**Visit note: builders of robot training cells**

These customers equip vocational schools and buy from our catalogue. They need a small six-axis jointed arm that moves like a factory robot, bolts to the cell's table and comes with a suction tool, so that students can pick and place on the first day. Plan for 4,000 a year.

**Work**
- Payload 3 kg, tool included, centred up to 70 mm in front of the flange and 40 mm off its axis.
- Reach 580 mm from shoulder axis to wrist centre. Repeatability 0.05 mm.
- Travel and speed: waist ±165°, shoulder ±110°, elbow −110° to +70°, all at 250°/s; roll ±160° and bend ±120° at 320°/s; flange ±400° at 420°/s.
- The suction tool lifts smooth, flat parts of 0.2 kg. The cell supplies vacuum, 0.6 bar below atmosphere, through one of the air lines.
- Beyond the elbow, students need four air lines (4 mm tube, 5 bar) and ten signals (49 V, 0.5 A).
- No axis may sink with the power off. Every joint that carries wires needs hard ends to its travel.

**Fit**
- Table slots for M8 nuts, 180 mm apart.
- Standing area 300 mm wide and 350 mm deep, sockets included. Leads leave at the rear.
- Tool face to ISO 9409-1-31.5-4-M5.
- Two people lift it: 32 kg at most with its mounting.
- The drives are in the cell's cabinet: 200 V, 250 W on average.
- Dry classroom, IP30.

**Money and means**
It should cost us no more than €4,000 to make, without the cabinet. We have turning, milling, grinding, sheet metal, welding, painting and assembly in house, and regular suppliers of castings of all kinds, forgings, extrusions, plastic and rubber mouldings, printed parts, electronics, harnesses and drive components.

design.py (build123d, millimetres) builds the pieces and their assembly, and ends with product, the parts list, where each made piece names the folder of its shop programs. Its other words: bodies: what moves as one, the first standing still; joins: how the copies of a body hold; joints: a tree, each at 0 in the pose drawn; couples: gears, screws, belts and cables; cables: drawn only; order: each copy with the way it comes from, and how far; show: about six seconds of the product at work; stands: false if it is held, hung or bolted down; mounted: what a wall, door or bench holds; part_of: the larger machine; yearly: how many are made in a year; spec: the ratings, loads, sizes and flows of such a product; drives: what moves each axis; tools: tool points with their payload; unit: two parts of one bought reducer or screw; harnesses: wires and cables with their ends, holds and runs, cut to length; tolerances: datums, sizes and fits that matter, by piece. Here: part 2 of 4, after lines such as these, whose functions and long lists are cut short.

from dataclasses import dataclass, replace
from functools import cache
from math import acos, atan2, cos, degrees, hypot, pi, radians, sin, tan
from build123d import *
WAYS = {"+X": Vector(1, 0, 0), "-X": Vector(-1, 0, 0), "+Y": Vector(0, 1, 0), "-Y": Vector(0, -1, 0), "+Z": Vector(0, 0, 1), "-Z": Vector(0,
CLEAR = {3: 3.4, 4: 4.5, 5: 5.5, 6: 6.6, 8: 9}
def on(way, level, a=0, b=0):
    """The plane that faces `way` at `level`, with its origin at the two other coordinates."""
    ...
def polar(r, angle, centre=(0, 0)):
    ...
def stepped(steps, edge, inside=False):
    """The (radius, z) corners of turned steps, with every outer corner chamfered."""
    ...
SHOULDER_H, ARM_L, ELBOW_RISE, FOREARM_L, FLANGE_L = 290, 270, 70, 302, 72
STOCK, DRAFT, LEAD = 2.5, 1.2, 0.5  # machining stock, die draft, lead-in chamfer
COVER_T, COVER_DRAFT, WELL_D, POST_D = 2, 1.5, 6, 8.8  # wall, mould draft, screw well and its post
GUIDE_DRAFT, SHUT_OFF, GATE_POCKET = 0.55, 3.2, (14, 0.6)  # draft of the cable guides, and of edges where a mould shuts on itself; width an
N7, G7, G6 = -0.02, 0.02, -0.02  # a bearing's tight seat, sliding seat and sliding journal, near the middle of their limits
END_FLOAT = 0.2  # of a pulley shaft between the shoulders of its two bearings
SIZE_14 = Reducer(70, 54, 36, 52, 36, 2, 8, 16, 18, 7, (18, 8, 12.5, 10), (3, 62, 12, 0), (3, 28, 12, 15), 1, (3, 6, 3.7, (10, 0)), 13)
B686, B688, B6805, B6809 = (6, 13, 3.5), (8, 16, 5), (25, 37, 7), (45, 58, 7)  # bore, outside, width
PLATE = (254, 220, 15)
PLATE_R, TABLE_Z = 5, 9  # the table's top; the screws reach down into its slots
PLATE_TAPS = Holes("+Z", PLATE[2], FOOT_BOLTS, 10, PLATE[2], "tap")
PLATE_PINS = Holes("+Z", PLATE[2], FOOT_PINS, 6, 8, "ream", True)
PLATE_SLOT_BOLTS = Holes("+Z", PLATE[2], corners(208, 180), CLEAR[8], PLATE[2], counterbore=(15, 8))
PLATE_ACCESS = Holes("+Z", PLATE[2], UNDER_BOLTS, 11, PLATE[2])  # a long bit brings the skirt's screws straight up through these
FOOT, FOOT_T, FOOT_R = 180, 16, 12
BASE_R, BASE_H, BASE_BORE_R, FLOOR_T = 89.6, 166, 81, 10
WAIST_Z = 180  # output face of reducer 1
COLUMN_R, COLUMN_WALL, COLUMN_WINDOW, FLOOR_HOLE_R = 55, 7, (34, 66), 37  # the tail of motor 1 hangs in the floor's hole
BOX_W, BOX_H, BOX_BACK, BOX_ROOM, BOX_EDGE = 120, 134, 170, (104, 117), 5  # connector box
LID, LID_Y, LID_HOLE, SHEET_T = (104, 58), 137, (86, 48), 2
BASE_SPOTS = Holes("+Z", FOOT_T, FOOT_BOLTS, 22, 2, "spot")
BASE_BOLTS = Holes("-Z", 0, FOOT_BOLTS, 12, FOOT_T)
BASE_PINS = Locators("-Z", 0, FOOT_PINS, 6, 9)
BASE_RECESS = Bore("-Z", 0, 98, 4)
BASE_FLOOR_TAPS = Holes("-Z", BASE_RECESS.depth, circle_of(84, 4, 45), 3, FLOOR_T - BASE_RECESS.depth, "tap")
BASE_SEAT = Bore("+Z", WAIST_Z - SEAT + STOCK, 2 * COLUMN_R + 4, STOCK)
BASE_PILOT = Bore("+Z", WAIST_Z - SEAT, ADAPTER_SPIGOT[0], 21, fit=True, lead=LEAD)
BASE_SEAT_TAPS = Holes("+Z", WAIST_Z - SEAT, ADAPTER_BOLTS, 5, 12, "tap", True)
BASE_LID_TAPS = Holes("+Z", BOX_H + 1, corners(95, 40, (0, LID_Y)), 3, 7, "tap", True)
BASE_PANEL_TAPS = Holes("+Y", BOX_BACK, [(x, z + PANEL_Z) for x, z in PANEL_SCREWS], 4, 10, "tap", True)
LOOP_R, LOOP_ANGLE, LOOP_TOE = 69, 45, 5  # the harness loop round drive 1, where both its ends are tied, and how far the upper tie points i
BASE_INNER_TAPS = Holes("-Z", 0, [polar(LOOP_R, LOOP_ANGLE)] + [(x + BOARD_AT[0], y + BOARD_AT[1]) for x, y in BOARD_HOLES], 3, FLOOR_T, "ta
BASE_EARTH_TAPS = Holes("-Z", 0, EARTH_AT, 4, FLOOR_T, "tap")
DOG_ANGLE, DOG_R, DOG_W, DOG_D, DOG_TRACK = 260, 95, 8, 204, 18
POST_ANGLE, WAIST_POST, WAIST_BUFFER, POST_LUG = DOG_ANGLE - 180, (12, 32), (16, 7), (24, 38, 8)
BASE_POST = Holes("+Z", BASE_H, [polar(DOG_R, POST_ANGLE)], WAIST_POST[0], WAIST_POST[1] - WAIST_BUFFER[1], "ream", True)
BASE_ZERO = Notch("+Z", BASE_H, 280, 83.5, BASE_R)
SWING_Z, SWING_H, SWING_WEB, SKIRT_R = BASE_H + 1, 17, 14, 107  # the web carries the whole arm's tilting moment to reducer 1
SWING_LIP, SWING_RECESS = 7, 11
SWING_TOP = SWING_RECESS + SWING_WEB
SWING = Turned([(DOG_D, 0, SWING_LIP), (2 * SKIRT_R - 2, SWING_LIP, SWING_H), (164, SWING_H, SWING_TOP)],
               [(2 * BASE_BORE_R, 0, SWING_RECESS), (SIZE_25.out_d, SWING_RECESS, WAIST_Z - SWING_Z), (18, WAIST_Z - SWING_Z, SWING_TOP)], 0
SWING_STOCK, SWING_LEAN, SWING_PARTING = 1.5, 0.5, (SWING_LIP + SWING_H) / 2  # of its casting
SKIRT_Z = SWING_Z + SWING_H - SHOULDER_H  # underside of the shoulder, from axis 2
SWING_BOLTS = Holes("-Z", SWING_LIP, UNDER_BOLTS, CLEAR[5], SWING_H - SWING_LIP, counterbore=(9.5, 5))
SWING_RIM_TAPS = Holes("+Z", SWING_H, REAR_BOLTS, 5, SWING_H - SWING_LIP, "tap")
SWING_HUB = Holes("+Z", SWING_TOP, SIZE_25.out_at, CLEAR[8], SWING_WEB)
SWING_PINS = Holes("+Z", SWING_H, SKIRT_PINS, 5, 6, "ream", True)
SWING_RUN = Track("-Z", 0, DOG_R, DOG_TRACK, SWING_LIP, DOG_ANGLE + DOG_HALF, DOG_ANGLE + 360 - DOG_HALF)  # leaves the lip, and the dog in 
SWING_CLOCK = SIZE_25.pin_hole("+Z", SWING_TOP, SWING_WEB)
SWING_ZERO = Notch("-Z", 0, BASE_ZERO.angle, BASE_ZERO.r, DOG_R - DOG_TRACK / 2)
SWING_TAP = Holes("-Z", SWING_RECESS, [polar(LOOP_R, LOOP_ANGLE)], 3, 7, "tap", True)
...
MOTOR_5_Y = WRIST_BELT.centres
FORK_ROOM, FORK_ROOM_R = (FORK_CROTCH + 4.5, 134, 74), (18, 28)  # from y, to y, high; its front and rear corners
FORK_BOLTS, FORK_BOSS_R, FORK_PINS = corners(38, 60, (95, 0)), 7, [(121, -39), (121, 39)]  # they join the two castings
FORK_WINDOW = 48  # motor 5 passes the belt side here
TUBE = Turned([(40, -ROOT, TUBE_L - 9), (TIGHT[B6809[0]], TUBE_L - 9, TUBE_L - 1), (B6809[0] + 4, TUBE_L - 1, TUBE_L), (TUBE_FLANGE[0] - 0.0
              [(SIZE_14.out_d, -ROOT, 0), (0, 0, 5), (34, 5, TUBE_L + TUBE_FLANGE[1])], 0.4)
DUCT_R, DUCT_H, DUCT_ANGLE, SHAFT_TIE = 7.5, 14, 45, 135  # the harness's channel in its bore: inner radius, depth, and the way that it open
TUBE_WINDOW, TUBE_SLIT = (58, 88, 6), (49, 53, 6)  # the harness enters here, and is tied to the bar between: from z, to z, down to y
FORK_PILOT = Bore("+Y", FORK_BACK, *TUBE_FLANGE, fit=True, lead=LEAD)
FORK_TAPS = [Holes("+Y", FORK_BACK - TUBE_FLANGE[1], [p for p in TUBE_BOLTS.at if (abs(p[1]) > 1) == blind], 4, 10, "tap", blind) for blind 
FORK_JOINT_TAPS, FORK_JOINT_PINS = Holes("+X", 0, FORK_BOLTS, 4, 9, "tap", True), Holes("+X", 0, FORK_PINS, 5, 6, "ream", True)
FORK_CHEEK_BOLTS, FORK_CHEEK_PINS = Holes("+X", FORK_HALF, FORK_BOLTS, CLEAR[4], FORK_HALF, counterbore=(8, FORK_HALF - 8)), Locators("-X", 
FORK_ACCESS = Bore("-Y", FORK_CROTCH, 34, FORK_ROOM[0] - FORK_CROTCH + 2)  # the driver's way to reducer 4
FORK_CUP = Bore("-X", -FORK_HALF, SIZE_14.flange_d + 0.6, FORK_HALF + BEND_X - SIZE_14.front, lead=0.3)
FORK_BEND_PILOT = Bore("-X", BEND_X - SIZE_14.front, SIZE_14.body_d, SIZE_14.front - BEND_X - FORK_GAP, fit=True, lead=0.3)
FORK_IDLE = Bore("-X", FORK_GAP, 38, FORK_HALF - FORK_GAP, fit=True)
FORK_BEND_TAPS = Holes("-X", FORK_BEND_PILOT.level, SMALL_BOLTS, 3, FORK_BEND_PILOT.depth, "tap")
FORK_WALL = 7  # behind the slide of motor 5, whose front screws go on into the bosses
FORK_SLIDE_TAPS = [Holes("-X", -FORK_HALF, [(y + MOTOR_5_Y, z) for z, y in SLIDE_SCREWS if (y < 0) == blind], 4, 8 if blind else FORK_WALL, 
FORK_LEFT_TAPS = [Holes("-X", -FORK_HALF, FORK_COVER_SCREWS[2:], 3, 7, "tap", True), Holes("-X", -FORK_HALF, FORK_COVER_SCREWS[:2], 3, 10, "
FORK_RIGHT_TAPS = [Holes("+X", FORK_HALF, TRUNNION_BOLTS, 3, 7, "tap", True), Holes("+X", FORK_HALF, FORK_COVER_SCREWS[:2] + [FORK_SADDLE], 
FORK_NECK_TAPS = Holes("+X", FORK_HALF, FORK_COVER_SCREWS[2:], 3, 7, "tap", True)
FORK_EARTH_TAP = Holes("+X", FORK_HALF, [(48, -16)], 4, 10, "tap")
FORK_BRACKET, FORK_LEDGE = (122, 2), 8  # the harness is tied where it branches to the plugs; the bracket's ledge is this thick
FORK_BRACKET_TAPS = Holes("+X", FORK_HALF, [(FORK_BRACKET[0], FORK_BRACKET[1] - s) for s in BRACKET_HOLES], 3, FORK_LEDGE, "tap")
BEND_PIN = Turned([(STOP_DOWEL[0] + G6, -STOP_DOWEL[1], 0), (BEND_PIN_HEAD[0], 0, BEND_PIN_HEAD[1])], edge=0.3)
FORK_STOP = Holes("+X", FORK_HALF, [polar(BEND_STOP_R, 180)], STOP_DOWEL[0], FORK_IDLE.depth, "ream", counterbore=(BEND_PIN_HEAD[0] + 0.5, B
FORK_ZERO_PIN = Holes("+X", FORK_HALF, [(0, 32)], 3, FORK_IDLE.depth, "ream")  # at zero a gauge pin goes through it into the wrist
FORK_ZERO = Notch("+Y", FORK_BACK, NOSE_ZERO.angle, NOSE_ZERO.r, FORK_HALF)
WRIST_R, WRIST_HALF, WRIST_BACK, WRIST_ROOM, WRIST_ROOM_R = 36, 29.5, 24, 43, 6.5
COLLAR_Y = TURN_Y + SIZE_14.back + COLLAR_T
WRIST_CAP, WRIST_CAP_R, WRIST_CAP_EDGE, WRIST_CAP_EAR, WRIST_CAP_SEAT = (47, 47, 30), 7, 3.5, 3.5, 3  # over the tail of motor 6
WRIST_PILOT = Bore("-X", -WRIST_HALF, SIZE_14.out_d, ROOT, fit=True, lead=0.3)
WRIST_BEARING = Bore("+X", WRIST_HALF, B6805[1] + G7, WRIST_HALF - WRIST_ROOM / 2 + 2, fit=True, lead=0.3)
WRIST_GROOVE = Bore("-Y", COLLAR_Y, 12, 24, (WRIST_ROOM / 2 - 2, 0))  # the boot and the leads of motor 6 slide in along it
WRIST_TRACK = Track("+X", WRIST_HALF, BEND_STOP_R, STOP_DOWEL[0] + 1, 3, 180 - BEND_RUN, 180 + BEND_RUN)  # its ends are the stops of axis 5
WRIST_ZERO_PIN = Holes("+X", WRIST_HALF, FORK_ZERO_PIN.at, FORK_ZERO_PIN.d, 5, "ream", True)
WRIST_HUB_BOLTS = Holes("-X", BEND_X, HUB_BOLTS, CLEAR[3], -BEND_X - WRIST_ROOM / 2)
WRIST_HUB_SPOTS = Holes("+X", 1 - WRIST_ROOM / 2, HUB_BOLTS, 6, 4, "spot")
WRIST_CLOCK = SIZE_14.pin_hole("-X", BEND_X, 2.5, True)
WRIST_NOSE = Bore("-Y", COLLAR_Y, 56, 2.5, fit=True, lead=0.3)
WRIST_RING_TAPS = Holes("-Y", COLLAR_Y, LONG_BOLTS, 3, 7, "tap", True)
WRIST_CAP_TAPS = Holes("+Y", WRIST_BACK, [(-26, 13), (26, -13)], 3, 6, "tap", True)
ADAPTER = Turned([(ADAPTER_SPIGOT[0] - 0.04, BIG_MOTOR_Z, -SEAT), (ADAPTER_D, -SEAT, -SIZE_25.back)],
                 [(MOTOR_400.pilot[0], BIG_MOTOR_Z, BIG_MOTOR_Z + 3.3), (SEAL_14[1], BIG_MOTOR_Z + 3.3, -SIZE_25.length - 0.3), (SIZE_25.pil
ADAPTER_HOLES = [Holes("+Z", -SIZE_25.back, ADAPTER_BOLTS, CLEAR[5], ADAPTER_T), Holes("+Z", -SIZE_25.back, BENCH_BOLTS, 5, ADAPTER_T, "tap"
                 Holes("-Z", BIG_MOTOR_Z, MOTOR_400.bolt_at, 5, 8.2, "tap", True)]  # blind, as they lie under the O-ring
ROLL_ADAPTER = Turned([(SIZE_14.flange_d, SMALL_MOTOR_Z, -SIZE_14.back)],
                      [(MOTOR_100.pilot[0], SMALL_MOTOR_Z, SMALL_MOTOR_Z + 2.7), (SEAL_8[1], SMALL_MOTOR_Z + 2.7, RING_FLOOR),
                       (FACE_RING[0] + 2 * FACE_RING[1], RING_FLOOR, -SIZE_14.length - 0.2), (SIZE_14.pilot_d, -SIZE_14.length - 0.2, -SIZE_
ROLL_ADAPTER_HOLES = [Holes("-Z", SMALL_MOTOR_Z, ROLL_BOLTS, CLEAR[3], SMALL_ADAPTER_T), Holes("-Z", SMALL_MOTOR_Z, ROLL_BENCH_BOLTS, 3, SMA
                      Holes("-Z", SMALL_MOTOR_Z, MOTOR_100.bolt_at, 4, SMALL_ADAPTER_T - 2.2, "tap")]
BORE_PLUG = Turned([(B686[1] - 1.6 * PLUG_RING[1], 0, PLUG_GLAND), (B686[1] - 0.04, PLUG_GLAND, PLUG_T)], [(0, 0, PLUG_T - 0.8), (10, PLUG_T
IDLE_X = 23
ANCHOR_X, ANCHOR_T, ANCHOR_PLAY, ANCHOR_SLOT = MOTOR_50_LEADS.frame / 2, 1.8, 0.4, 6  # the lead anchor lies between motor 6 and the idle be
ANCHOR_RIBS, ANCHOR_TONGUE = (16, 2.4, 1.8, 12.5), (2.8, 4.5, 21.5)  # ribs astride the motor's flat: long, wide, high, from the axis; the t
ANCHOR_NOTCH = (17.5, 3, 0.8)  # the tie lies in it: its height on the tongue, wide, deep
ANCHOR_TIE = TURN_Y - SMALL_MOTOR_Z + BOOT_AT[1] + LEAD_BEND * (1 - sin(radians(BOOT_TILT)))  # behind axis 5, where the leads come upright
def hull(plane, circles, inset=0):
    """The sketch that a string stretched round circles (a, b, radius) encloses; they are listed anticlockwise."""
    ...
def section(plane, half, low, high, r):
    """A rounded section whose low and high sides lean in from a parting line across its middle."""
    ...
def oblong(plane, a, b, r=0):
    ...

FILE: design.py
def spoke(plane, angle, start, end, wide, r):
    """A rounded bar that points away from the plane's origin, between two radii."""
    with BuildSketch(plane) as sketch:
        with PolarLocations((start + end) / 2, 1, angle):
            RectangleRounded(end - start, wide, r)
    return sketch.sketch


def bow(plane, r, wide, start, end):
    """A band with round ends along an arc about the plane's origin."""
    with BuildSketch(plane) as sketch:
        SlotArc(Edge.make_three_point_arc(*(polar(r, a) for a in (start, (start + end) / 2, end))), wide)
    return sketch.sketch


def discs(plane, d, at=((0, 0),)):
    with BuildSketch(plane) as sketch:
        with Locations(*at):
            Circle(d / 2)
    return sketch.sketch


def hexagon(plane, flats):
    with BuildSketch(plane) as sketch:
        RegularPolygon(flats / 2, 6, major_radius=False)
    return sketch.sketch


def outline(plane, points):
    """A polygon; a third number at a corner is its radius."""
    with BuildSketch(plane) as sketch:
        with BuildLine():
            Polyline([p[:2] for p in points], close=True)
        make_face()
        for a, b, r in (p for p in points if len(p) == 3):
            fillet(sketch.vertices().sort_by_distance((a, b, 0))[0], r)
    return sketch.sketch


def spin(points, plane=Plane.XY, mode=Mode.ADD):
    """Revolves (radius, height) corners about a plane's normal."""
    half = Plane(plane.origin, x_dir=plane.x_dir, z_dir=-plane.y_dir)
    revolve(outline(half, points), Axis(plane.origin, plane.z_dir), mode=mode)


def turn(piece):
    outside = stepped(piece.outside, piece.edge)
    inside = stepped(piece.inside, piece.edge, True) or [(0, outside[0][1]), (0, outside[-1][1])]
    spin(outside + inside[::-1])


def drill(*patterns):
    """Cuts hole patterns; threads stand at their major diameter."""
    for h in patterns:
        r, core = h.d / 2, h.drill_d / 2
        mouth = [(r, 0)]
        if h.counterbore:
            mouth = [(h.counterbore[0] / 2, 0), (h.counterbore[0] / 2, -h.counterbore[1]), (r, -h.counterbore[1])]
        if h.countersink:
            mouth = [(h.countersink / 2, 0), (r, r - h.countersink / 2)]
        floor = [(0, -h.depth)]
        if h.blind:
            floor = [(core, -h.depth), (core, -h.drill_depth)] * (core < r) + [(0, -h.drill_depth - core * tan(radians(20)))]
        with BuildPart(mode=Mode.PRIVATE) as tool:
            spin([(0, 0), *mouth, (r, -h.depth), *floor])
        with Locations(*h.places()):
            add(tool.part, mode=Mode.SUBTRACT)


def bore(*bores):
    for b in bores:
        mouth = [(b.d / 2 + b.lead, 0), (b.d / 2, -b.lead)] if b.lead else [(b.d / 2, 0)]
        spin([(0, 0), *mouth, (b.d / 2, -b.depth), (0, -b.depth)], on(b.way, b.level, *b.at), Mode.SUBTRACT)


def track(t):
    plane = on(t.way, t.level)
    arc = [plane.to_local_coords(on(t.way, t.level, *polar(t.r, a, t.at)).origin) for a in (t.start, (t.start + t.end) / 2, t.end)]
    with BuildSketch(plane) as sketch:
        SlotArc(Edge.make_three_point_arc(*arc), t.width)
    extrude(sketch.sketch, t.depth, dir=-plane.z_dir, mode=Mode.SUBTRACT)


def notch(*marks):
    for n in marks:
        plane = on(n.way, n.level)
        outer, inner = (plane.to_local_coords(on(n.way, n.level, *p).origin) for p in n.ends)
        with BuildSketch(plane) as sketch:
            SlotCenterPoint((outer + inner) / 2, inner, n.width)
        extrude(sketch.sketch, n.depth, dir=-plane.z_dir, mode=Mode.SUBTRACT)


def key_outline(plane, key):
    with BuildSketch(plane) as sketch:
        SlotOverall(key.long, key.size)
    return sketch.sketch


def locate(pins):
    drill(pins.hole)
    cut(key_outline(pins.floor, pins), pins.seat)


def face_off(way, level, a=0, b=0, size=(900, 900)):
    """Takes a casting's stock off down to a face."""
    extrude(oblong(on(way, level, a, b), *size), 12, mode=Mode.SUBTRACT)


def cut(sketch, amount, **how):
    extrude(sketch, amount, mode=Mode.SUBTRACT, **how)


def edges_at(part, axis, level):
    return [e for e in part.edges() if all(abs((e @ t).dot(axis.direction) - level) < 1e-3 for t in (0, 0.5, 1))]


# ---------------------------------------------------------------- castings: skin and room as cast, then the machined faces

PRINT = 22  # how far a room runs on past an opening


@cache
def base_skin():
    under = Plane.XY.offset(-STOCK)
    with BuildPart() as skin:
        extrude(oblong(on("+Z", -STOCK, 0, BOX_BACK / 2 + 3), BOX_W, BOX_BACK + 6), BOX_H + STOCK, taper=DRAFT)
        fillet(skin.edges().group_by(Axis.Z)[-1].filter_by(Axis.Y), BOX_EDGE)
        extrude(oblong(on("+Z", BOX_H, 0, LID_Y), *LID, 5), 1 + STOCK, taper=3)
        extrude(oblong(under, FOOT, FOOT, FOOT_R), FOOT_T + STOCK, taper=DRAFT)
        spin([(0, -STOCK), (BASE_R, -STOCK), (BASE_R - 3, BASE_H + STOCK), (0, BASE_H + STOCK)], Plane.XY.rotated((0, 0, 90)))
        barrel = skin.faces().filter_by(GeomType.CONE).sort_by(SortBy.AREA)[-1]
        fillet([e for e in barrel.edges() if FOOT_T + 1 < (e @ 0.5).Z < BOX_H + 1], BOX_EDGE)
        lug = Plane((*polar(DOG_R - 2, POST_ANGLE), BOX_H - 1), x_dir=(*polar(1, POST_ANGLE), 0), z_dir=(0, 0, 1))
        extrude(oblong(lug, *POST_LUG), BASE_H + STOCK - BOX_H + 1, taper=DRAFT)
    return skin.part


@cache
def base_room():
    """The ring in which the harness loops, the motor's column and the connector box"""
    top, inner, neck = BASE_SEAT.level, COLUMN_R - COLUMN_WALL, BASE_PILOT.d / 2 - 2
    with BuildPart() as room:
        extrude(oblong(on("+Y", 40, 0, FLOOR_T + BOX_ROOM[1] / 2), *BOX_ROOM, 14), BOX_BACK + PRINT - 40)
        cut(discs(Plane.XY, 2 * LOOP_R), BASE_H)
        spin([(0, -PRINT), (FLOOR_HOLE_R - 1, -PRINT), (FLOOR_HOLE_R, -STOCK), (FLOOR_HOLE_R, FLOOR_T), (inner, FLOOR_T, 4), (inner, top - 30), (neck, top - 20), (neck, top),
              (COLUMN_R, top), (COLUMN_R, FLOOR_T, 3), (BASE_BORE_R, FLOOR_T, 3), (BASE_BORE_R, BASE_H + STOCK), (BASE_BORE_R - 1, BASE_H + PRINT), (0, BASE_H + PRINT)])
        extrude(oblong(on("+Y", 40, 0, 58), *COLUMN_WINDOW, 12), 22)
        extrude(oblong(on("+Z", BOX_H - 14, 0, LID_Y), *LID_HOLE, 6), 14 + PRINT, taper=DRAFT)
    return room.part


def make_base():
    with BuildPart() as base:
        add(base_skin())
        add(base_room(), mode=Mode.SUBTRACT)
        face_off("-Z", 0)
        face_off("+Z", BASE_H)
        face_off("+Y", BOX_BACK)
        face_off("+Z", BASE_LID_TAPS.level, 0, LID_Y, (BOX_W, LID[1] + 4))
        bore(BASE_RECESS, BASE_SEAT, BASE_PILOT)
        drill(BASE_SPOTS, BASE_BOLTS, BASE_FLOOR_TAPS, BASE_SEAT_TAPS, BASE_LID_TAPS, BASE_PANEL_TAPS, BASE_INNER_TAPS, BASE_EARTH_TAPS, BASE_POST)
        locate(BASE_PINS)
        notch(BASE_ZERO)
    return base.part


def neck(rows, inset=0):
    """Flares out of the skirt through its rows, then runs straight up to the last."""
    sections = [section(Plane((0, 0, SKIRT_Z + z), x_dir=(0, 1, 0), z_dir=(0, 0, 1)), deep - inset, inset - wide, wide - inset, r - inset) for z, wide, deep, r in rows[:-1]]
    loft(sections)
    extrude(sections[-1], rows[-1][0] - rows[-2][0])


def skirt_reliefs():
    """Four slopes, on the planes in which the cheeks' edges lie when the arm has run through its stop's cushion."""
    (_, _, r), (_, _, small) = ARM_ENDS
    (x, run, rise), fall = SKIRT_RELIEF, SKIRT_FREE - 90 - degrees((r - small) / ARM_L)
    for turn_by in (0, 180):
        plane = Plane(Rot(0, 0, turn_by) * Rot(fall, 0, 0) * on("-Y", 0, 0, -r).location)
        for side in (-1, 1):
            bank = [(x, 0), (SKIRT_R, 0), (SKIRT_R, 2 * rise), (x - 2 * run, 2 * rise)]
            cut(outline(plane, [(side * a, b) for a, b in bank]), 1.5 * SKIRT_R, dir=plane.z_dir)


def stop_rib():
    """Runs through the head's underside from front to back; its sloping ends are the seats of the stop pads."""
    left, right, under, r_end = STOP_RIB
    inner, outer = (polar(STOP_SEAT, -STOP_ANGLE, polar(r, 90 - STOP_ANGLE)) for r in (HEAD_R - 10, STOP_PAD_AT[1] + STOP_PAD[1] / 2))
    half = [inner, outer, (outer[0], under + outer[0] * tan(radians(DRAFT)), r_end)]
    with BuildPart() as rib:
        extrude(outline(on("+X", left), [(0, under), *((-y, *rest) for y, *rest in half[::-1]), *half]), right - left, dir=(1, 0, 0))
        extrude(oblong(on("+Y", 0, (left + right) / 2), right - left, -3 * under), SKIRT_R, both=True, taper=DRAFT, mode=Mode.INTERSECT)
    return rib.part


@cache
def shoulder_skin():
    end = HEAD_HALF + STOCK + 1.5
    with BuildPart() as skin:
        spin([(0, -3 * STOCK), (SKIRT_R - 1.3, -3 * STOCK), (SKIRT_R, SKIRT_RIM, 3), SKIRT_TOP, (0, SKIRT_TOP[1])], on("+Z", SKIRT_Z))
        extrude(oblong(on("+Y", 0), 3 * SKIRT_R, 4 * STOCK - 2 * SKIRT_Z), SKIRT_R + 1, both=True, taper=DRAFT, mode=Mode.INTERSECT)
        skirt_reliefs()
        neck(NECK)
        extrude(oblong(on("+Y", 0, SKIRT_R - 1, SKIRT_Z + SKIRT_RIM - 2), *SKIRT_TAB[:2], 2), SKIRT_TAB[2], both=True, taper=3)
        with BuildPart():
            spin([(0, -end), (HEAD_R, -end), (HEAD_R, end), (0, end)], Plane((0, 0, 0), x_dir=(0, 0, -1), z_dir=(1, 0, 0)))
            extrude(oblong(on("+Y", 0), 2 * end - 1, 3 * HEAD_R), HEAD_R + 1, both=True, taper=DRAFT, mode=Mode.INTERSECT)
        head = skin.faces().filter_by(GeomType.CYLINDER).sort_by(SortBy.AREA)[-1]
        fillet([e for e in head.edges() if abs((e @ 0.5).X) < NECK[-1][1] + 1], NECK_BLEND)
        add(stop_rib())
    return skin.part


@cache
def shoulder_room():
    """The motor's bay with the seat ring of drive 2, and the harness's way up the neck"""
    mouth, ring, seat, bay, window = SHOULDER_MOUTH.d / 2 - 2, SHOULDER_PILOT.d / 2 - 2, SHOULDER_PILOT.level, HEAD_R - CAST_WALL, SHOULDER_WINDOW.d / 2 - 2
    out, ledge = HEAD_HALF + PRINT, SHOULDER_GUARD_TAPS.level
    with BuildPart() as room:
        spin([(0, -PRINT), (84, -PRINT + 5), (84, 9, 3), (SKIRT_TOP[0], SKIRT_TOP[1] - CAST_WALL), (0, SKIRT_TOP[1] - CAST_WALL)], on("+Z", SKIRT_Z))
        neck([(4, *NECK[1][1:]), (NECK[3][0] - 6, *NECK[3][1:]), (NECK[4][0] - 16, *NECK[4][1:])], CAST_WALL)
        cut(discs(on("-X", seat + 17), 2 * HEAD_R - 6), 40)
        spin([(0, -out - 3), (mouth, -out), (mouth, seat - STOCK), (ring, seat - STOCK), (ring, seat + 16), (bay, seat + 20, 3), (bay, ledge - 1, 3), (window, ledge + 4), (window, out), (0, out + 3)],
             Plane((0, 0, 0), x_dir=(0, 0, 1), z_dir=(1, 0, 0)))
        cut(spoke(on("+X", ledge - SHOULDER_GUARD_TAPS.depth), LEDGE_ANGLE, LEDGE_R, HEAD_R, LEDGE_W, 4), SHOULDER_GUARD_TAPS.depth + 2)
    return room.part


def make_shoulder():
    with BuildPart() as shoulder:
        add(shoulder_skin())
        add(shoulder_room(), mode=Mode.SUBTRACT)
        face_off("-Z", SKIRT_Z)
        face_off("-X", -HEAD_HALF, size=(2 * HEAD_R + 4,) * 2)
        face_off("+X", HEAD_HALF, size=(2 * HEAD_R + 4,) * 2)
        bore(SHOULDER_MOUTH, SHOULDER_PILOT, SHOULDER_WINDOW)
        drill(SHOULDER_SEAT_TAPS, SHOULDER_GUARD_TAPS, SHOULDER_TAPS, SHOULDER_BOLTS, *SHOULDER_PAD_TAPS)
        locate(SHOULDER_PINS)
        notch(SHOULDER_ZERO)
    return shoulder.part


def cheek(side, bridge_end, grow):
    """A cheek of the upper arm with its joint pads and its share of the bridge."""
    inward, thick = (-side, 0, 0), CHEEK_OUT + STOCK - CHEEK_IN
    with BuildPart() as plate:
        extrude(hull(on("+X", side * (CHEEK_OUT + STOCK)), ARM_ENDS), thick, dir=inward, taper=DRAFT)
        fillet(edges_at(plate, Axis.X, side * CHEEK_IN), CHEEK_EDGE)
        way = "-X" if side > 0 else "+X"
        extrude(oblong(on(way, side * CHEEK_IN, 0, BRIDGE_Z), BRIDGE[0] + 2 * grow, BRIDGE[1] + 2 * grow, BRIDGE_R + grow), abs(bridge_end - side * CHEEK_IN), taper=DRAFT)
        fillet([e for e in edges_at(plate, Axis.X, side * CHEEK_IN) if abs(e.center().Y) < 40 and abs(e.center().Z - BRIDGE_Z) < 40], 7)
        for y, z, r in PADS:
            extrude(discs(on(way, side * CHEEK_IN, y, z), 2 * r), CHEEK_IN - PAD_X + STOCK, taper=3)
    return plate.part


def rib_plan(plane, side, stock=0):
    plan = outline(plane, [(side * y, *rest) for y, *rest in RIB_PLAN[::side]])
    return Face(plan.wire().offset_2d(stock)) if stock else plan

def arm_ribs():
    """As cast: with stock and draft on their flanks."""
    top = RIB_SIDE[0][1] + 1
    with BuildPart() as ribs:
        for side in (-1, 1):
            loft([rib_plan(on("+X", -CHEEK_OUT - high), side, RIB_STOCK - high * tan(radians(DRAFT))) for high in (0, top)], ruled=True)
        flank = [(-CHEEK_OUT, 0), *((-CHEEK_OUT - high, z) for z, high in RIB_SIDE), (-CHEEK_OUT, RIB_SIDE[-1][0])]
        extrude(outline(on("-Y", 0), flank), HEAD_R, both=True, mode=Mode.INTERSECT)
    return ribs.part


def arm_face_stock():
    """What the mill takes off the cover face: all but the hub and its ribs."""
    face, high = on("+X", -CHEEK_OUT), 2 * STOCK - CHEEK_OUT - HUB_X
    with BuildPart() as stock:
        extrude(oblong(face, 200, 800), -high)
        for plan in (discs(face, 2 * HUB_R[0]), rib_plan(face, -1), rib_plan(face, 1)):
            cut(plan, high, dir=(-1, 0, 0))
        fillet([e for e in stock.edges().filter_by(Axis.X) if abs(hypot(e.center().Y, e.center().Z) - HUB_R[0]) < 0.01 and e.center().Z > 1], RIB_BLEND)
    return stock.part


@cache
def upper_arm_skin():
    foot, well = HUB_R[0] + RIB_STOCK, PAD_X + ARM_PILOT.level + 2
    with BuildPart() as skin:
        add(cheek(-1, BRIDGE_END + STOCK, 0))
        spin([(0, CHEEK_OUT), (foot, CHEEK_OUT), (foot, CHEEK_OUT + STOCK), (HUB_R[1], STOCK - HUB_X), (0, STOCK - HUB_X)], on("-X", 0))
        add(arm_ribs())
        extrude(spoke(on("+X", -CHEEK_IN), 90, LUG_Z, BRIDGE_Z, LUG_W, 3), CHEEK_IN + LUG_X, taper=DRAFT)
        spin([(0, 4), (ARM_CUP.d / 2 - 2, 4), (ARM_CUP.d / 2 - 3, 2 - ARM_CUP.depth), (ARM_WELL.d / 2 - 2, 2 - ARM_CUP.depth), (ARM_WELL.d / 2 - 3, well, 3), (0, well)],
             on("+X", -PAD_X), Mode.SUBTRACT)
    return skin.part


@cache
def upper_arm_room():
    """The bay of motor 3, through the bridge"""
    with BuildPart() as room:
        extrude(oblong(on("+X", -CHEEK_OUT - STOCK, 0, BRIDGE_Z), *BRIDGE_ROOM, 5), CHEEK_OUT + BRIDGE_END + 2 * STOCK)
    return room.part


def make_upper_arm():
    with BuildPart() as arm:
        add(upper_arm_skin())
        add(upper_arm_room(), mode=Mode.SUBTRACT)
        with BuildPart(mode=Mode.SUBTRACT) as stock:
            add(arm_face_stock())
            fillet(stock.faces().sort_by(Axis.X)[-1].inner_wires()[0].edges(), RIB_ROOT)
        face_off("-X", HUB_X)
        face_off("+X", BRIDGE_END)
        for y, z, r in PADS:
            face_off("+X", -PAD_X, y, z, (2 * r + 4,) * 2)
        bore(ARM_CUP, ARM_WELL, ARM_PILOT, ARM_ELBOW_PILOT, ARM_BEARING, ARM_SEAL)
        drill(ARM_HUB_BOLTS, ARM_ELBOW_TAPS, ARM_SLIDE_TAPS, ARM_COVER_TAPS, ARM_BRIDGE_TAPS, ARM_BRIDGE_PINS, ARM_CLOCK)
        notch(ARM_ZERO)
    return arm.part


@cache
def cable_cheek_skin():
    with BuildPart() as skin:
        add(cheek(1, BRIDGE_END - STOCK, -1.8))
        extrude(discs(on("-X", PAD_X, 0, ARM_L), B6809[0] + 2 * STOCK), PAD_X - JOURNAL_X + STOCK, taper=3)
        extrude(bow(on("+X", PAD_X + 1, 0, ARM_L), ELBOW_STOP_R, ELBOW_DOG_W + 4, ELBOW_DOG_ANGLE - ELBOW_DOG_HALF, ELBOW_DOG_ANGLE + ELBOW_DOG_HALF), ELBOW_DOG_X - STOCK - PAD_X - 1, taper=DRAFT)
        spin([(0, 0), (CHEEK_WINDOW.d / 2 - STOCK, 0), (CHEEK_WINDOW.d / 2 - 2, 20), (0, 20)], on("-X", CHEEK_OUT + STOCK), Mode.SUBTRACT)
    return skin.part


@cache
def cable_cheek_room():
    """The harness's channel with bosses for its tie and its earth leads, and the way through to motor 3"""
    deep = CHEEK_OUT + STOCK - WEB_X
    with BuildPart() as room:
        extrude(hull(on("+X", WEB_X), CHEEK_POCKET, -1), deep)
        for y, z in CHEEK_SADDLE_TAP.at + CHEEK_EARTH_TAPS.at:
            cut(discs(on("+X", WEB_X, y, z), 12), deep, taper=5)
        fillet(edges_at(room, Axis.X, WEB_X), 2)
        extrude(oblong(on("-X", WEB_X, 0, BRIDGE_Z), BRIDGE_ROOM[0] - 3, BRIDGE_ROOM[1] - 3, 5), WEB_X - BRIDGE_END + STOCK)
    return room.part


def make_cable_cheek():
    with BuildPart() as plate:
        add(cable_cheek_skin())
        add(cable_cheek_room(), mode=Mode.SUBTRACT)
        face_off("+X", CHEEK_OUT)
        face_off("-X", BRIDGE_END, 0, BRIDGE_Z, BRIDGE)
        face_off("-X", PAD_X, size=(2 * PADS[0][2] + 4,) * 2)
        face_off("-X", ELBOW_DOG_X)
        journal, length, inner, outer = (B6809[0] + G6) / 2, PAD_X - JOURNAL_X, CHEEK_DOG_BORE.d / 2, CHEEK_DOG_BORE.d / 2 + ELBOW_DOG_W
        spin([(journal, 0), (inner, 0), (inner, CHEEK_RUN.depth), (0, CHEEK_RUN.depth), (0, length), (journal - LEAD, length), (journal, length - LEAD)], on("-X", PAD_X, 0, ARM_L), Mode.SUBTRACT)
        spin([(outer, 0), (50, 0), (50, CHEEK_RUN.depth), (outer, CHEEK_RUN.depth)], on("-X", PAD_X, 0, ARM_L), Mode.SUBTRACT)
        track(CHEEK_RUN)
        bore(CHEEK_PASSAGE, CHEEK_WINDOW)
        drill(CHEEK_BOLTS, CHEEK_COVER_TAPS, CHEEK_SADDLE_TAP, CHEEK_EARTH_TAPS, CHEEK_LINER_TAPS, CHEEK_BELL_TAPS)
        locate(CHEEK_PINS)
        notch(CHEEK_ZERO)
    return plate.part


@cache
def elbow_body(inset=0, top=None, r=None):
    """The outer form shared by the elbow housing and its hood, or a room inside it."""
    with BuildPart() as body:
        loft([section(on("-Y", y), half - inset, low + inset, top or high - inset, r or corner - inset) for y, half, low, high, corner in ELBOW])
    return body.part


@cache
def elbow_skin():
    end, front, back = HEAD_HALF + STOCK, NOSE_Y - STOCK - 1, ELBOW_BACK + STOCK + 1
    with BuildPart() as skin:
        add(elbow_body())
        extrude(oblong(on("+X", 0, (front + back) / 2, 0), back - front, 2 * (DECK_Z + STOCK + 1)), end, both=True, taper=DRAFT, mode=Mode.INTERSECT)
        spin([(0, -end), (BARREL_R - 0.6, -end), (BARREL_R + 0.6, 0), (BARREL_R - 0.6, end), (0, end)], Plane((0, 0, 0), x_dir=(0, 0, -1), z_dir=(1, 0, 0)))
        spin([(0, 4), (ELBOW_CUP.d / 2 - 2, 4), (ELBOW_CUP.d / 2 - 3, 2 - ELBOW_CUP.depth), (ELBOW_WELL.d / 2 - 2, 2 - ELBOW_CUP.depth), (ELBOW_WELL.d / 2 - 3, 2 - HEAD_HALF - ELBOW_PILOT.level, 3), (0, 2 - HEAD_HALF - ELBOW_PILOT.level)],
             on("-X", -HEAD_HALF), Mode.SUBTRACT)
    return skin.part


@cache
def elbow_room():
    """The bay of drive 4 and, before its bulkhead, the chamber in which the wrist's harness coils"""
    web, mouth, under = ELBOW_HUB_SPOT.level, ELBOW_BEARING.d / 2 - STOCK, Plane((0, 0, 0), x_dir=(0, 0, -1), z_dir=(1, 0, 0))
    with BuildPart() as room:
        add(elbow_body(ELBOW_WALL, DECK_Z - CAST_WALL, 22))
        cut(oblong(on("-Y", NOSE_Y + 11), 200, 400), 30)
        cut(oblong(on("+Y", ROLL_Y), 200, 400), SIZE_14.front + 2)
        spin([(0, web), (40, web, 4), (40, 40, 4), (mouth, 40), (mouth, HEAD_HALF + STOCK), (0, HEAD_HALF + STOCK)], under)
        spin([(0, -60), (47, -60), (47, -36), (39, -34), (39, web), (0, web)], under, Mode.SUBTRACT)
        with BuildPart(mode=Mode.SUBTRACT):
            spin([(mouth, TRACK_RING_X, 3), (BARREL_R, TRACK_RING_X, 3), (BARREL_R, HEAD_HALF), (mouth, HEAD_HALF)], under)
            cut(spoke(on("+X", 0), 90, 0, 2 * BARREL_R, TRACK_RING_GAP, 1), HEAD_HALF)
        extrude(discs(on("-Y", BULKHEAD_Y + 4, *AXIS_4), SIZE_14.body_d - 4), BULKHEAD_Y + 4 - NOSE_Y + 2 * STOCK)
        for across, along, y in DECK_HOLES:
            extrude(oblong(on("+Z", DECK_Z - 26, 0, y), across, along, 6), 26 + 2 * STOCK)
    return room.part


def make_elbow_housing():
    with BuildPart() as elbow:
        add(elbow_skin())
        add(elbow_room(), mode=Mode.SUBTRACT)
        for way, level in (("-X", -HEAD_HALF), ("+X", HEAD_HALF), ("-Y", NOSE_Y), ("+Y", ELBOW_BACK), ("+Z", DECK_Z)):
            face_off(way, level)
        bore(ELBOW_CUP, ELBOW_WELL, ELBOW_PILOT, ELBOW_HUB_SPOT, ELBOW_BEARING, ELBOW_BAY, ELBOW_NOSE, ELBOW_ROLL_PILOT)
        track(ELBOW_TRACK)
        track(ROLL_TRACK)
        drill(ELBOW_HUB_BOLTS, ELBOW_ROLL_TAPS, ELBOW_ROLL_CLOCKS, ELBOW_HOOD_TAPS, ELBOW_TAIL_TAPS, ELBOW_BRACKET_TAPS, ELBOW_BAR_TAPS, ELBOW_DECK_TAPS, ELBOW_EARTH_TAPS, ELBOW_CLOCK)
        notch(ELBOW_ZERO, NOSE_ZERO)
    return elbow.part


def fork_flank(x, inset=0):
    """The forearm's outline at x. It swells from the covers' rims to the middle plane."""
    swell = 1 - (x / FORK_HALF) ** 2
    return hull(on("+X", x), [[a + (b - a) * swell for a, b in zip(rim, middle)] for rim, middle in zip(FORK_SIDE, FORK_CROWN)], inset)


@cache
def fork_body():
    """The outer form that the fork and its cheek share."""
    side, back, gap, hub = FORK_HALF + STOCK + 1, FORK_BACK + STOCK + 1, FORK_GAP - STOCK, FORK_CROWN[0][2]
    with BuildPart() as body:
        loft([fork_flank(x) for x in (-side - 1, 0, side + 1)])
        extrude(oblong(Plane.XY, 2 * side, 2 * back), 60, both=True, taper=DRAFT, mode=Mode.INTERSECT)
        with BuildPart(mode=Mode.SUBTRACT):
            extrude(oblong(on("+Z", 0, 0, -20), 2 * FORK_RELIEF, 2 * (FORK_CROTCH + 20), FORK_CROTCH_R), 60, both=True, taper=-DRAFT)
            for sign in (-1, 1):
                rake = Plane((0, FORK_CROTCH, sign * CROTCH_FLAT), x_dir=(1, 0, 0), z_dir=(0, sign * tan(radians(CROTCH_RAKE)), 1))
                extrude(oblong(rake.shift_origin(rake.origin - rake.y_dir * 15), 2 * FORK_RELIEF - 1, 30, FORK_CROTCH_R), 40, dir=rake.z_dir * sign)
            for way in ("-X", "+X"):
                spin([(0, gap - 1), (hub, gap - 1), (hub, side), (0, side)], on(way, 0), Mode.SUBTRACT)
        cut(oblong(Plane.XY, 2 * gap, 2 * hub + 4), 60, both=True, taper=-DRAFT)
    return body.part


def cheek_plan(grow=0):
    """The share of the forearm that is the fork's cheek, seen from above."""
    return outline(Plane.XY, [(-grow, -2 * FORK_R), (2 * FORK_HALF, -2 * FORK_R), (2 * FORK_HALF, FORK_SPLIT + grow), (-grow, FORK_SPLIT + grow)])


@cache
def fork_skin():
    with BuildPart() as skin:
        add(fork_body())
        cut(cheek_plan(-STOCK), 60, both=True, taper=-DRAFT)
    return skin.part


@cache
def fork_cheek_skin():
    with BuildPart() as skin:
        add(fork_body())
        extrude(cheek_plan(STOCK), 60, both=True, taper=DRAFT, mode=Mode.INTERSECT)
    return skin.part


def fork_bay(start):
    """The bay of motor 5, open to the cable side, with a boss for each screw that joins the castings"""
    (front, back, high), (front_r, rear_r) = FORK_ROOM, FORK_ROOM_R
    plane, long = on("+X", start), FORK_HALF + 2 * STOCK - start
    extrude(outline(plane, [(front, -high / 2, front_r), (back, -high / 2, rear_r), (back, high / 2, rear_r), (front, high / 2, front_r)]), long)
    for y, z in FORK_BOLTS:
        cut(hull(plane, [(y, z, FORK_BOSS_R), (y + (y - MOTOR_5_Y) / 4, 1.3 * z, FORK_BOSS_R + 4)]), long)


@cache
def fork_room():
    """With the motor's window, and a way through along the roll axis"""
    front, back, _ = FORK_ROOM
    with BuildPart() as room:
        fork_bay(FORK_WALL - FORK_HALF)
        extrude(oblong(on("-X", FORK_WALL - FORK_HALF, front + FORK_WINDOW / 2, 0), FORK_WINDOW, FORK_WINDOW - 4, 5), FORK_WALL + 2 * STOCK)
        extrude(discs(on("+Y", back - 5), FORK_ACCESS.d + 2), FORK_BACK - back + 5 + 2 * STOCK)
    return room.part


@cache
def fork_cheek_room():
    """With the ledge of the cable bracket"""
    (_, back, high), (y, z) = FORK_ROOM, FORK_BRACKET_TAPS.at[0]
    with BuildPart() as room:
        fork_bay(-2 * STOCK)
        cut(outline(on("+X", FORK_HALF - FORK_LEDGE), [(y - 6, -high / 2), (back, -high / 2), (back, z + 5), (y - 6, z + 5, 4)]), FORK_LEDGE + 2 * STOCK)
    return room.part


def make_forearm_fork():
    """The neck and the belt side."""
    with BuildPart() as fork:
        add(fork_skin())
        add(fork_room(), mode=Mode.SUBTRACT)
        for way, level in (("-X", -FORK_HALF), ("+X", FORK_HALF), ("+Y", FORK_BACK)):
            face_off(way, level)
        face_off("+X", -FORK_GAP, size=(2 * FORK_R + 2, 2 * FORK_R + 12))
        cut(cheek_plan(), 60, both=True)
        bore(FORK_PILOT, FORK_ACCESS, FORK_CUP, FORK_BEND_PILOT)
        drill(*FORK_TAPS, FORK_BEND_TAPS, *FORK_SLIDE_TAPS, *FORK_LEFT_TAPS, FORK_NECK_TAPS, FORK_JOINT_TAPS, FORK_JOINT_PINS)
        notch(FORK_ZERO)
    return fork.part


def make_fork_cheek():
    """The cable side, which carries the wrist's trunnion."""
    with BuildPart() as half:
        add(fork_cheek_skin())
        add(fork_cheek_room(), mode=Mode.SUBTRACT)
        for way, level in (("-X", 0), ("+X", FORK_HALF), ("+Y", FORK_SPLIT - FORK_SEAM)):
            face_off(way, level)
        face_off("-X", FORK_GAP, size=(2 * FORK_R + 2, 2 * FORK_R + 12))
        with BuildPart(mode=Mode.SUBTRACT):
            extrude(fork_flank(0, -STOCK), FORK_SEAM)
            cut(outline(on("+X", 0), FORK_LAND), FORK_SEAM)
        bore(FORK_ACCESS, FORK_IDLE)
        drill(FORK_CHEEK_BOLTS, *FORK_RIGHT_TAPS, FORK_BRACKET_TAPS, FORK_EARTH_TAP, FORK_STOP, FORK_ZERO_PIN)
        locate(FORK_CHEEK_PINS)
    return half.part


@cache
def wrist_skin():
    end, nose = WRIST_HALF + 2, STOCK + 0.5 - COLLAR_Y
    back = WRIST_BACK + STOCK + 0.5
    with BuildPart() as skin:
        spin([(0, -end - 2), (WRIST_R, -end), (WRIST_R, end), (0, end + 2)], on("+X", 0))
        spin([(0, 0), (WRIST_HALF - 2, 0), (SIZE_14.flange_d / 2, 16), (SIZE_14.flange_d / 2, nose + 1), (0, nose + 1)], on("-Y", 0))
        extrude(oblong(on("+Z", 0, 0, (back - nose) / 2), 100, back + nose), 50, both=True, taper=DRAFT, mode=Mode.INTERSECT)
    return skin.part


@cache
def wrist_room():
    """The bay of motor 6"""
    with BuildPart() as room:
        extrude(oblong(on("+Y", COLLAR_Y - 2 * STOCK), WRIST_ROOM - 3, WRIST_ROOM - 3, 7), WRIST_BACK - COLLAR_Y + 4 * STOCK)
        extrude(discs(on("+X", 0), WRIST_BEARING.d - 4), WRIST_R)
    return room.part


def make_wrist_body():
    with BuildPart() as wrist:
        add(wrist_skin())
        add(wrist_room(), mode=Mode.SUBTRACT)
        for way, level in (("-X", -WRIST_HALF), ("+X", WRIST_HALF), ("-Y", COLLAR_Y), ("+Y", WRIST_BACK)):
            face_off(way, level)
        cut(oblong(on("+Y", COLLAR_Y), WRIST_ROOM, WRIST_ROOM, WRIST_ROOM_R), WRIST_BACK - COLLAR_Y)
        bore(WRIST_PILOT, WRIST_BEARING, WRIST_NOSE, WRIST_GROOVE)
        track(WRIST_TRACK)
        drill(WRIST_HUB_BOLTS, WRIST_HUB_SPOTS, WRIST_RING_TAPS, WRIST_CAP_TAPS, WRIST_CLOCK, WRIST_ZERO_PIN)
    return wrist.part


# ---------------------------------------------------------------- moulded covers: the skin, and the room that is taken out of it


# Each cover is gated at its rim, on a side that is turned away: the middle of the wall there, and the way out
GATES = {"Arm cover": ((0, COVER_T / 2 - ARM_ENDS[0][2], 0), "-Y"), "Fork cover": ((FORK_SIDE[1][0] + FORK_SIDE[1][2] - COVER_T / 2, 0, 0), "+X"),
         "Elbow hood": ((COVER_T / 2 - ELBOW[3][1], 0, DECK_Z), "-X"), "Elbow tail cover": ((0, TAIL_COVER[1] + COVER_T / 2, 0), "-Y"),
         "Wrist cap": ((0, (COVER_T - WRIST_CAP[1]) / 2, 0), "-Y")}


def gate_pocket(gate):
    """A shallow step in a cover's rim, which keeps the gate's vestige off the seat"""
    point, out = gate
    with BuildPart(mode=Mode.PRIVATE) as pocket:
        extrude(oblong(Plane(point, x_dir=WAYS[out], z_dir=(0, 0, 1)), 3 * COVER_T, GATE_POCKET[0]), GATE_POCKET[1], taper=10)
    return pocket.part


def cover_forms(outside, inside, screws, seat, gate):
    """Sinks a well for each screw into the skin, and leaves a post round it in the room."""
    high, level = 45, gate[0][2]
    flare = high * tan(radians(1))
    with BuildPart() as skin:
        add(outside)
        add(gate_pocket(gate), mode=Mode.SUBTRACT)
        for at in screws:
            spin([(0, 0), (CLEAR[3] / 2, 0), (CLEAR[3] / 2 + seat / 80, seat), (WELL_D / 2, seat), (WELL_D / 2 + flare, seat + high), (0, seat + high)], on("+Z", level, *at), Mode.SUBTRACT)
    with BuildPart() as room:
        add(inside)
        for at in screws:
            spin([(0, 0), (POST_D / 2, 0), (POST_D / 2 + flare, high), (0, high)], on("+Z", level, *at), Mode.SUBTRACT)
    return skin.part, room.part


def shell(skin, room):
    with BuildPart() as cover:
        add(skin)
        add(room, mode=Mode.SUBTRACT)
    return cover.part


def arm_cover_body(inset):
    low, high = (x - CHEEK_OUT for x in ARM_COVER_X)
    ridge = Plane((0, 0, low - ARM_COVER_CROWN), x_dir=(1, 0, 0), z_dir=(0, ARM_L, high - low))
    with BuildPart() as body:
        extrude(hull(Plane.XY, ARM_ENDS, inset), low + 10, taper=2)
        extrude(discs(ridge, 2 * (ARM_COVER_CROWN - inset)), 400, both=True, mode=Mode.INTERSECT)
        fillet(body.faces().sort_by(Axis.Z)[-1].edges(), ARM_COVER_EDGE - inset)
    return body.part


def arm_cover_forms():
    return cover_forms(arm_cover_body(0), arm_cover_body(COVER_T), ARM_COVER_SCREWS, COVER_SEAT, GATES["Arm cover"])


def make_arm_cover():
    return shell(*arm_cover_forms())


def fork_cover_body(inset):
    """A dome of elliptic section on a low rim."""
    rim, high, reach = FORK_DOME
    lean = rim * tan(radians(COVER_DRAFT))
    rows = [(rim + (high - rim - inset) * sin(t), reach - (reach - lean - inset) * cos(t) + sin(t)) for t in map(radians, range(0, 91, 15))]
    sections = [hull(on("+Z", z), FORK_SIDE, step_in) for z, step_in in [(0, inset), *rows]]
    with BuildPart() as body:
        loft(sections[:2])
        loft(sections[1:])
    return body.part


def fork_cover_forms():
    return cover_forms(fork_cover_body(0), fork_cover_body(COVER_T), FORK_COVER_SCREWS, FORK_COVER_SEAT, GATES["Fork cover"])


def make_fork_cover():
    return shell(*fork_cover_forms())

def hood_body(inset):
    """Carries the elbow's sections on above the deck."""
    sections = []
    for y, half, _, high, _ in ELBOW:
        foot, top = DECK_Z - 20, high - inset
        low, crest = (half - inset + (DECK_Z - z) * tan(radians(COVER_DRAFT)) for z in (foot, top))
        sections.append(outline(on("-Y", y), [(-low, foot), (low, foot), (crest, top, HOOD_EDGE - inset), (-crest, top, HOOD_EDGE - inset)]))
    front, back = HOOD_FRONT + inset, ELBOW_BACK - 0.1 + inset
    with BuildPart() as body:
        loft(sections)
        extrude(oblong(on("+Z", DECK_Z, 0, (front + back) / 2), 120, back - front), 40, taper=SHUT_OFF, mode=Mode.INTERSECT)
        if inset:
            extrude(oblong(on("+Z", DECK_Z, 0, HOOD_FRONT), HOOD_GATE[0], 4 * inset), HOOD_GATE[1], taper=3)
    return body.part


def elbow_hood_forms():
    return cover_forms(hood_body(0), hood_body(COVER_T), ELBOW_HOOD_TAPS.at, LOW_SEAT, GATES["Elbow hood"])


def make_elbow_hood():
    return shell(*elbow_hood_forms())


def tail_cover_body(inset):
    half, low, high, r, deep = TAIL_COVER
    with BuildPart() as body:
        extrude(oblong(on("+Z", 0, 0, (low + high) / 2), 2 * (half - inset), high - low - 2 * inset, r - inset), deep - inset, taper=2)
        fillet(body.faces().sort_by(Axis.Z)[-1].edges(), TAIL_EDGE - inset)
    return body.part


def elbow_tail_cover_forms():
    return cover_forms(tail_cover_body(0), tail_cover_body(COVER_T), ELBOW_TAIL_TAPS.at, LOW_SEAT, GATES["Elbow tail cover"])


def make_elbow_tail_cover():
    return shell(*elbow_tail_cover_forms())


def wrist_cap_body(inset):
    wide, high, deep = WRIST_CAP
    with BuildPart() as body:
        extrude(oblong(Plane.XY, wide - 2 * inset, high - 2 * inset, WRIST_CAP_R - inset), deep - inset, taper=COVER_DRAFT)
        fillet(body.edges().group_by(Axis.Z)[-1], WRIST_CAP_EDGE - inset)
    return body.part


def wrist_cap_forms():
    ears, outside = [(-x, z) for x, z in WRIST_CAP_TAPS.at], wrist_cap_body(0)
    with BuildPart() as skin:
        add(outside)
        for x, y in ears:
            extrude(hull(Plane.XY, [(x, y, WRIST_CAP_EAR), (0.75 * x, 0.6 * y, WRIST_CAP_EAR + 2)]), WRIST_CAP_SEAT)
            cut(discs(on("+Z", WRIST_CAP_SEAT, x, y), WELL_D), WRIST_CAP[2], taper=-1)
        cut(discs(Plane.XY, CLEAR[3], ears), WRIST_CAP_SEAT)
        add(gate_pocket(GATES["Wrist cap"]), mode=Mode.SUBTRACT)
    return skin.part, wrist_cap_body(COVER_T)


def make_wrist_cap():
    return shell(*wrist_cap_forms())


# ---------------------------------------------------------------- moulded cable guides


def draft_over(length):
    return length * tan(radians(GUIDE_DRAFT))


def drum_r(x):
    """The outside of the motor guard's drum."""
    return DRUM_R + draft_over(DRUM_END - x)


def sector_gap(angles, start, end):
    """The open side of a wall that runs round the x axis. It has these angles at `start`, and widens toward `end`."""
    first, last = angles
    with BuildPart(mode=Mode.PRIVATE) as gap:
        fan = [(0, 0), *(polar(1.3 * TROUGH_R, first + (last - first) * k / 3) for k in range(4))]
        extrude(outline(on("+X" if end > start else "-X", start), [(y, z if end > start else -z) for y, z in fan][::1 if end > start else -1]), abs(end - start), taper=-SHUT_OFF)
    return gap.part


def tie_slot(x, angle, r):
    """Lets a cable tie through a wall that runs round the x axis."""
    y, z = polar(r, angle)
    with BuildPart(mode=Mode.PRIVATE) as slot:
        extrude(oblong(on("+Z", z - 5, x, y), *TIE_SLOT, 0.8), 2 * TROUGH_R, taper=-1)
    return slot.part


def trough_entry():
    with BuildPart(mode=Mode.PRIVATE) as entry:
        extrude(outline(on("+Z", 0), TROUGH_ENTRY), 2 * HEAD_R, taper=-SHUT_OFF)
    return entry.part


def make_motor_guard():
    """A smooth trough round motor 2, in which the harness rolls."""
    floor, under, axis = TROUGH_X[0], TROUGH_X[0] - LINER_T, on("+X", 0)
    foot = TROUGH_R - draft_over(HEAD_HALF - under)
    with BuildPart() as guard:
        spin([(drum_r(under) - LINER_T / 2, under), (foot + LINER_T, under, 1 + LINER_T), (TROUGH_R + LINER_T, HEAD_HALF), (TROUGH_R, HEAD_HALF), (foot, floor, 1), (drum_r(under) - LINER_T / 2, floor)], axis)
        add(trough_entry(), mode=Mode.SUBTRACT)
        spin([(drum_r(under) - LINER_T, under), (drum_r(under), under), (DRUM_R, DRUM_END), (DRUM_R - LINER_T, DRUM_END)], axis)
        with BuildPart():
            extrude(spoke(on("+X", SHOULDER_GUARD_TAPS.level), LEDGE_ANGLE, 0, TROUGH_R - 3, LEDGE_W, 4), GUARD_EAR)
            cut(discs(on("+X", SHOULDER_GUARD_TAPS.level), 2 * DRUM_R), GUARD_EAR)
            cut(discs(on("+X", SHOULDER_GUARD_TAPS.level), CLEAR[3], SHOULDER_GUARD_TAPS.at), GUARD_EAR)
        add(sector_gap(DRUM_GAP, DRUM_END, under), mode=Mode.SUBTRACT)
        cut(outline(on("+Z", 0), [(under, HAND_GAP[1]), HAND_GAP, (HAND_GAP[0], HEAD_R), (under, HEAD_R)]), HEAD_R, taper=-1)
        for side in (-1, 1):
            add(tie_slot(LEG_X[0] + 5 * side, LEG_TIES[0], DRUM_R), mode=Mode.SUBTRACT)
    return guard.part


def make_cheek_liner():
    """Carries the guard's wall on through the cable cheek, and holds the moving leg of the loop."""
    face, top, end = on("+X", CHEEK_OUT), CHEEK_OUT + LINER_FLANGE, TROUGH_X[1]
    outside = CHEEK_WINDOW.d / 2 - LINER_PLAY
    with BuildPart() as liner:
        for y, z in CHEEK_LINER_TAPS.at:
            extrude(hull(face, [(y, z, 4), (0.8 * y, 0.8 * z, 8)]), LINER_FLANGE)
        cut(discs(face, 2 * (TROUGH_R + 2 * LINER_T)), LINER_FLANGE)
        spin([(TROUGH_R - draft_over(top - PAD_X), PAD_X, 1), (outside - draft_over(CHEEK_OUT - PAD_X), PAD_X), (outside, CHEEK_OUT), (LINER_RIM, CHEEK_OUT), (LINER_RIM, top), (TROUGH_R, top, 1.5)], on("+X", 0))
        with BuildPart():
            lean = draft_over(end - CHEEK_OUT)
            spin([(TROUGH_R, CHEEK_OUT), (outside + lean, CHEEK_OUT), (outside, end), (TROUGH_R + lean, end)], on("+X", 0))
            add(sector_gap((DRUM_GAP[0], LEG_TIES[1] - 9), CHEEK_OUT, end), mode=Mode.SUBTRACT)
        add(tie_slot(*LINER_TIE), mode=Mode.SUBTRACT)
        cut(discs(face, CLEAR[3], CHEEK_LINER_TAPS.at), LINER_FLANGE)
    return liner.part


def make_journal_liner():
    """A bell-mouthed bush, in which the harness twists as the elbow turns."""
    outside, lean = JOURNAL_BORE / 2 - LINER_PLAY, draft_over(LINER_FLANGE - BELL_END)
    with BuildPart() as liner:
        spin([(outside - LINER_T - lean, BELL_END, BELL_LIP), (outside - lean, BELL_END), (outside, -1.5), (outside + 1.5, 0), (BELL_FLANGE / 2, 0), (BELL_FLANGE / 2, LINER_FLANGE), (outside - LINER_T, LINER_FLANGE, BELL_R)])
        cut(discs(on("+Z", 0, 0, -ARM_L), CLEAR[3], CHEEK_BELL_TAPS.at), LINER_FLANGE)
    return liner.part


def duct_body(wall):
    """The room of the roll duct, or with `wall` its outside. It is open toward +y and at its upper end."""
    (_, floor, top), r = TUBE.inside[-1], DUCT_R + wall
    low = floor if wall else floor + LINER_FLANGE - draft_over(DUCT_H - DUCT_R)
    flank = [(DUCT_H, low), (DUCT_H, top), (-DUCT_H, top - 2 * DUCT_H * tan(radians(SHUT_OFF))), (-DUCT_H, low + draft_over(2 * DUCT_H))]
    with BuildPart(mode=Mode.PRIVATE) as body:
        extrude(hull(on("+Z", top), [(0, DUCT_R, r), (0, DUCT_R + DUCT_H, r + 2 * draft_over(DUCT_H))]), -top)
        extrude(outline(on("+X", 0), flank), 2 * DUCT_R, both=True, mode=Mode.INTERSECT)
    return body.part


def duct_entry():
    """The harness comes over one flank, from the roll shaft's window."""
    start, end, _ = TUBE_WINDOW
    with BuildPart(mode=Mode.PRIVATE) as entry:
        extrude(oblong(on("-Y", DUCT_H, -DUCT_R, (start + end) / 2), DUCT_R + LINER_T, end - start), DUCT_R, taper=10)
    return entry.part


def make_roll_duct():
    """A channel that walls the harness off from the screws of reducer 4. Its flanks lie against the roll shaft's bore."""
    with BuildPart() as duct:
        add(duct_body(LINER_T))
        add([duct_body(0), duct_entry()], mode=Mode.SUBTRACT)
        add(duct_screw_slot(), mode=Mode.SUBTRACT)
    return duct.part


def duct_screw_slot():
    floor = TUBE.inside[-1][1]
    with BuildPart(mode=Mode.PRIVATE) as slot:
        extrude(hull(on("+Z", floor), [(0, DUCT_R, CLEAR[3] / 2), (0, DUCT_R + DUCT_H, CLEAR[3] / 2 + DUCT_H * tan(radians(SHUT_OFF)))]), LINER_FLANGE, both=True)
        extrude(oblong(on("-Y", DUCT_H, 0, floor + LINER_FLANGE), DUCT_H, 3 * LINER_FLANGE), DUCT_H, taper=SHUT_OFF, mode=Mode.INTERSECT)
    return slot.part


def anchor_notch():
    """In the back of the lead anchor's tongue."""
    (z, wide, deep), (thick, tongue_w, _) = ANCHOR_NOTCH, ANCHOR_TONGUE
    with BuildPart(mode=Mode.PRIVATE) as groove:
        extrude(oblong(on("+Y", ANCHOR_SLOT / 2 + thick - deep, ANCHOR_TIE, z), 2 * tongue_w, wide), 2 * B6805[1], taper=-SHUT_OFF)
    return groove.part


def make_lead_anchor():
    """Turns with the wrist. The leads of motor 6 are tied to its tongue, so that their outlet takes no twist."""
    r, high = B6805[1] / 2 - ANCHOR_PLAY, IDLE_X - ANCHOR_X - END_FLOAT
    (long, wide, rib, apart), (thick, tongue_w, tongue_l) = ANCHOR_RIBS, ANCHOR_TONGUE
    with BuildPart() as anchor:
        spin([(0, 0), (r, 0), (r, high), (r - 2, high), (r - 2, ANCHOR_T), (0, ANCHOR_T)])
        extrude(oblong(on("+Z", 0, ANCHOR_TIE, (ANCHOR_SLOT + thick) / 2), tongue_w, thick, 1), tongue_l, taper=GUIDE_DRAFT)
        cut(hull(Plane.XY, [(0, 0, ANCHOR_SLOT / 2 - LINER_PLAY), (-2 * r, 0, ANCHOR_SLOT / 2)]), high)
        for side in (-1, 1):
            extrude(oblong(on("-Z", 0, 0, side * apart), long, wide), rib, taper=COVER_DRAFT)
        add(anchor_notch(), mode=Mode.SUBTRACT)
    return anchor.part


# ---------------------------------------------------------------- turned and milled pieces


def turned(piece, *holes):
    with BuildPart() as part:
        turn(piece)
        drill(*holes)
    return part.part


def make_table_plate():
    with BuildPart() as plate:
        extrude(oblong(Plane.XY, *PLATE[:2], PLATE_R), PLATE[2])
        chamfer(plate.edges().group_by(Axis.Z)[-1], LEAD)
        drill(PLATE_TAPS, PLATE_PINS, PLATE_SLOT_BOLTS, PLATE_ACCESS)
    return plate.part


def swing_plate_skin():
    """As cast: with stock for the lathe, and draft from a parting round the rim."""
    lip, rim, spigot = (d / 2 + SWING_STOCK for d, _, _ in SWING.outside)
    recess, pilot, hole = (d / 2 - SWING_STOCK for d, _, _ in SWING.inside)
    under, ledge, web, shoulder, top = -SWING_STOCK, SWING_LIP - SWING_STOCK, SWING_RECESS - SWING_STOCK, SWING_H + SWING_STOCK, SWING_TOP + SWING_STOCK
    hub = WAIST_Z - SWING_Z - SWING_STOCK
    with BuildPart() as skin:
        spin([(hole, hub), (pilot - SWING_LEAN, hub), (pilot, web), (recess - SWING_LEAN, web, 2), (recess, under), (lip - SWING_LEAN, under), (lip, ledge, 2), (rim - SWING_LEAN, ledge),
              (rim, SWING_PARTING), (rim - SWING_LEAN, shoulder), (spigot, shoulder, 2), (spigot - SWING_LEAN, top), (hole, top), (hole - SWING_LEAN, SWING_PARTING)])
    return skin.part


def make_swing_plate():
    with BuildPart() as plate:
        turn(SWING)
        track(SWING_RUN)
        track(SWING_SLOT)
        chamfer(plate.edges(Select.LAST).filter_by(GeomType.CIRCLE), SLOT_EDGE)
        drill(SWING_BOLTS, SWING_RIM_TAPS, SWING_HUB, SWING_PINS, SWING_CLOCK, SWING_TAP, SWING_EARTH_TAPS)
        notch(SWING_ZERO)
    return plate.part


def make_bend_stop_pin():
    return turned(BEND_PIN)


def make_bore_plug():
    return turned(BORE_PLUG)


def make_motor_adapter():
    return turned(ADAPTER, *ADAPTER_HOLES)


def make_roll_adapter():
    return turned(ROLL_ADAPTER, *ROLL_ADAPTER_HOLES)
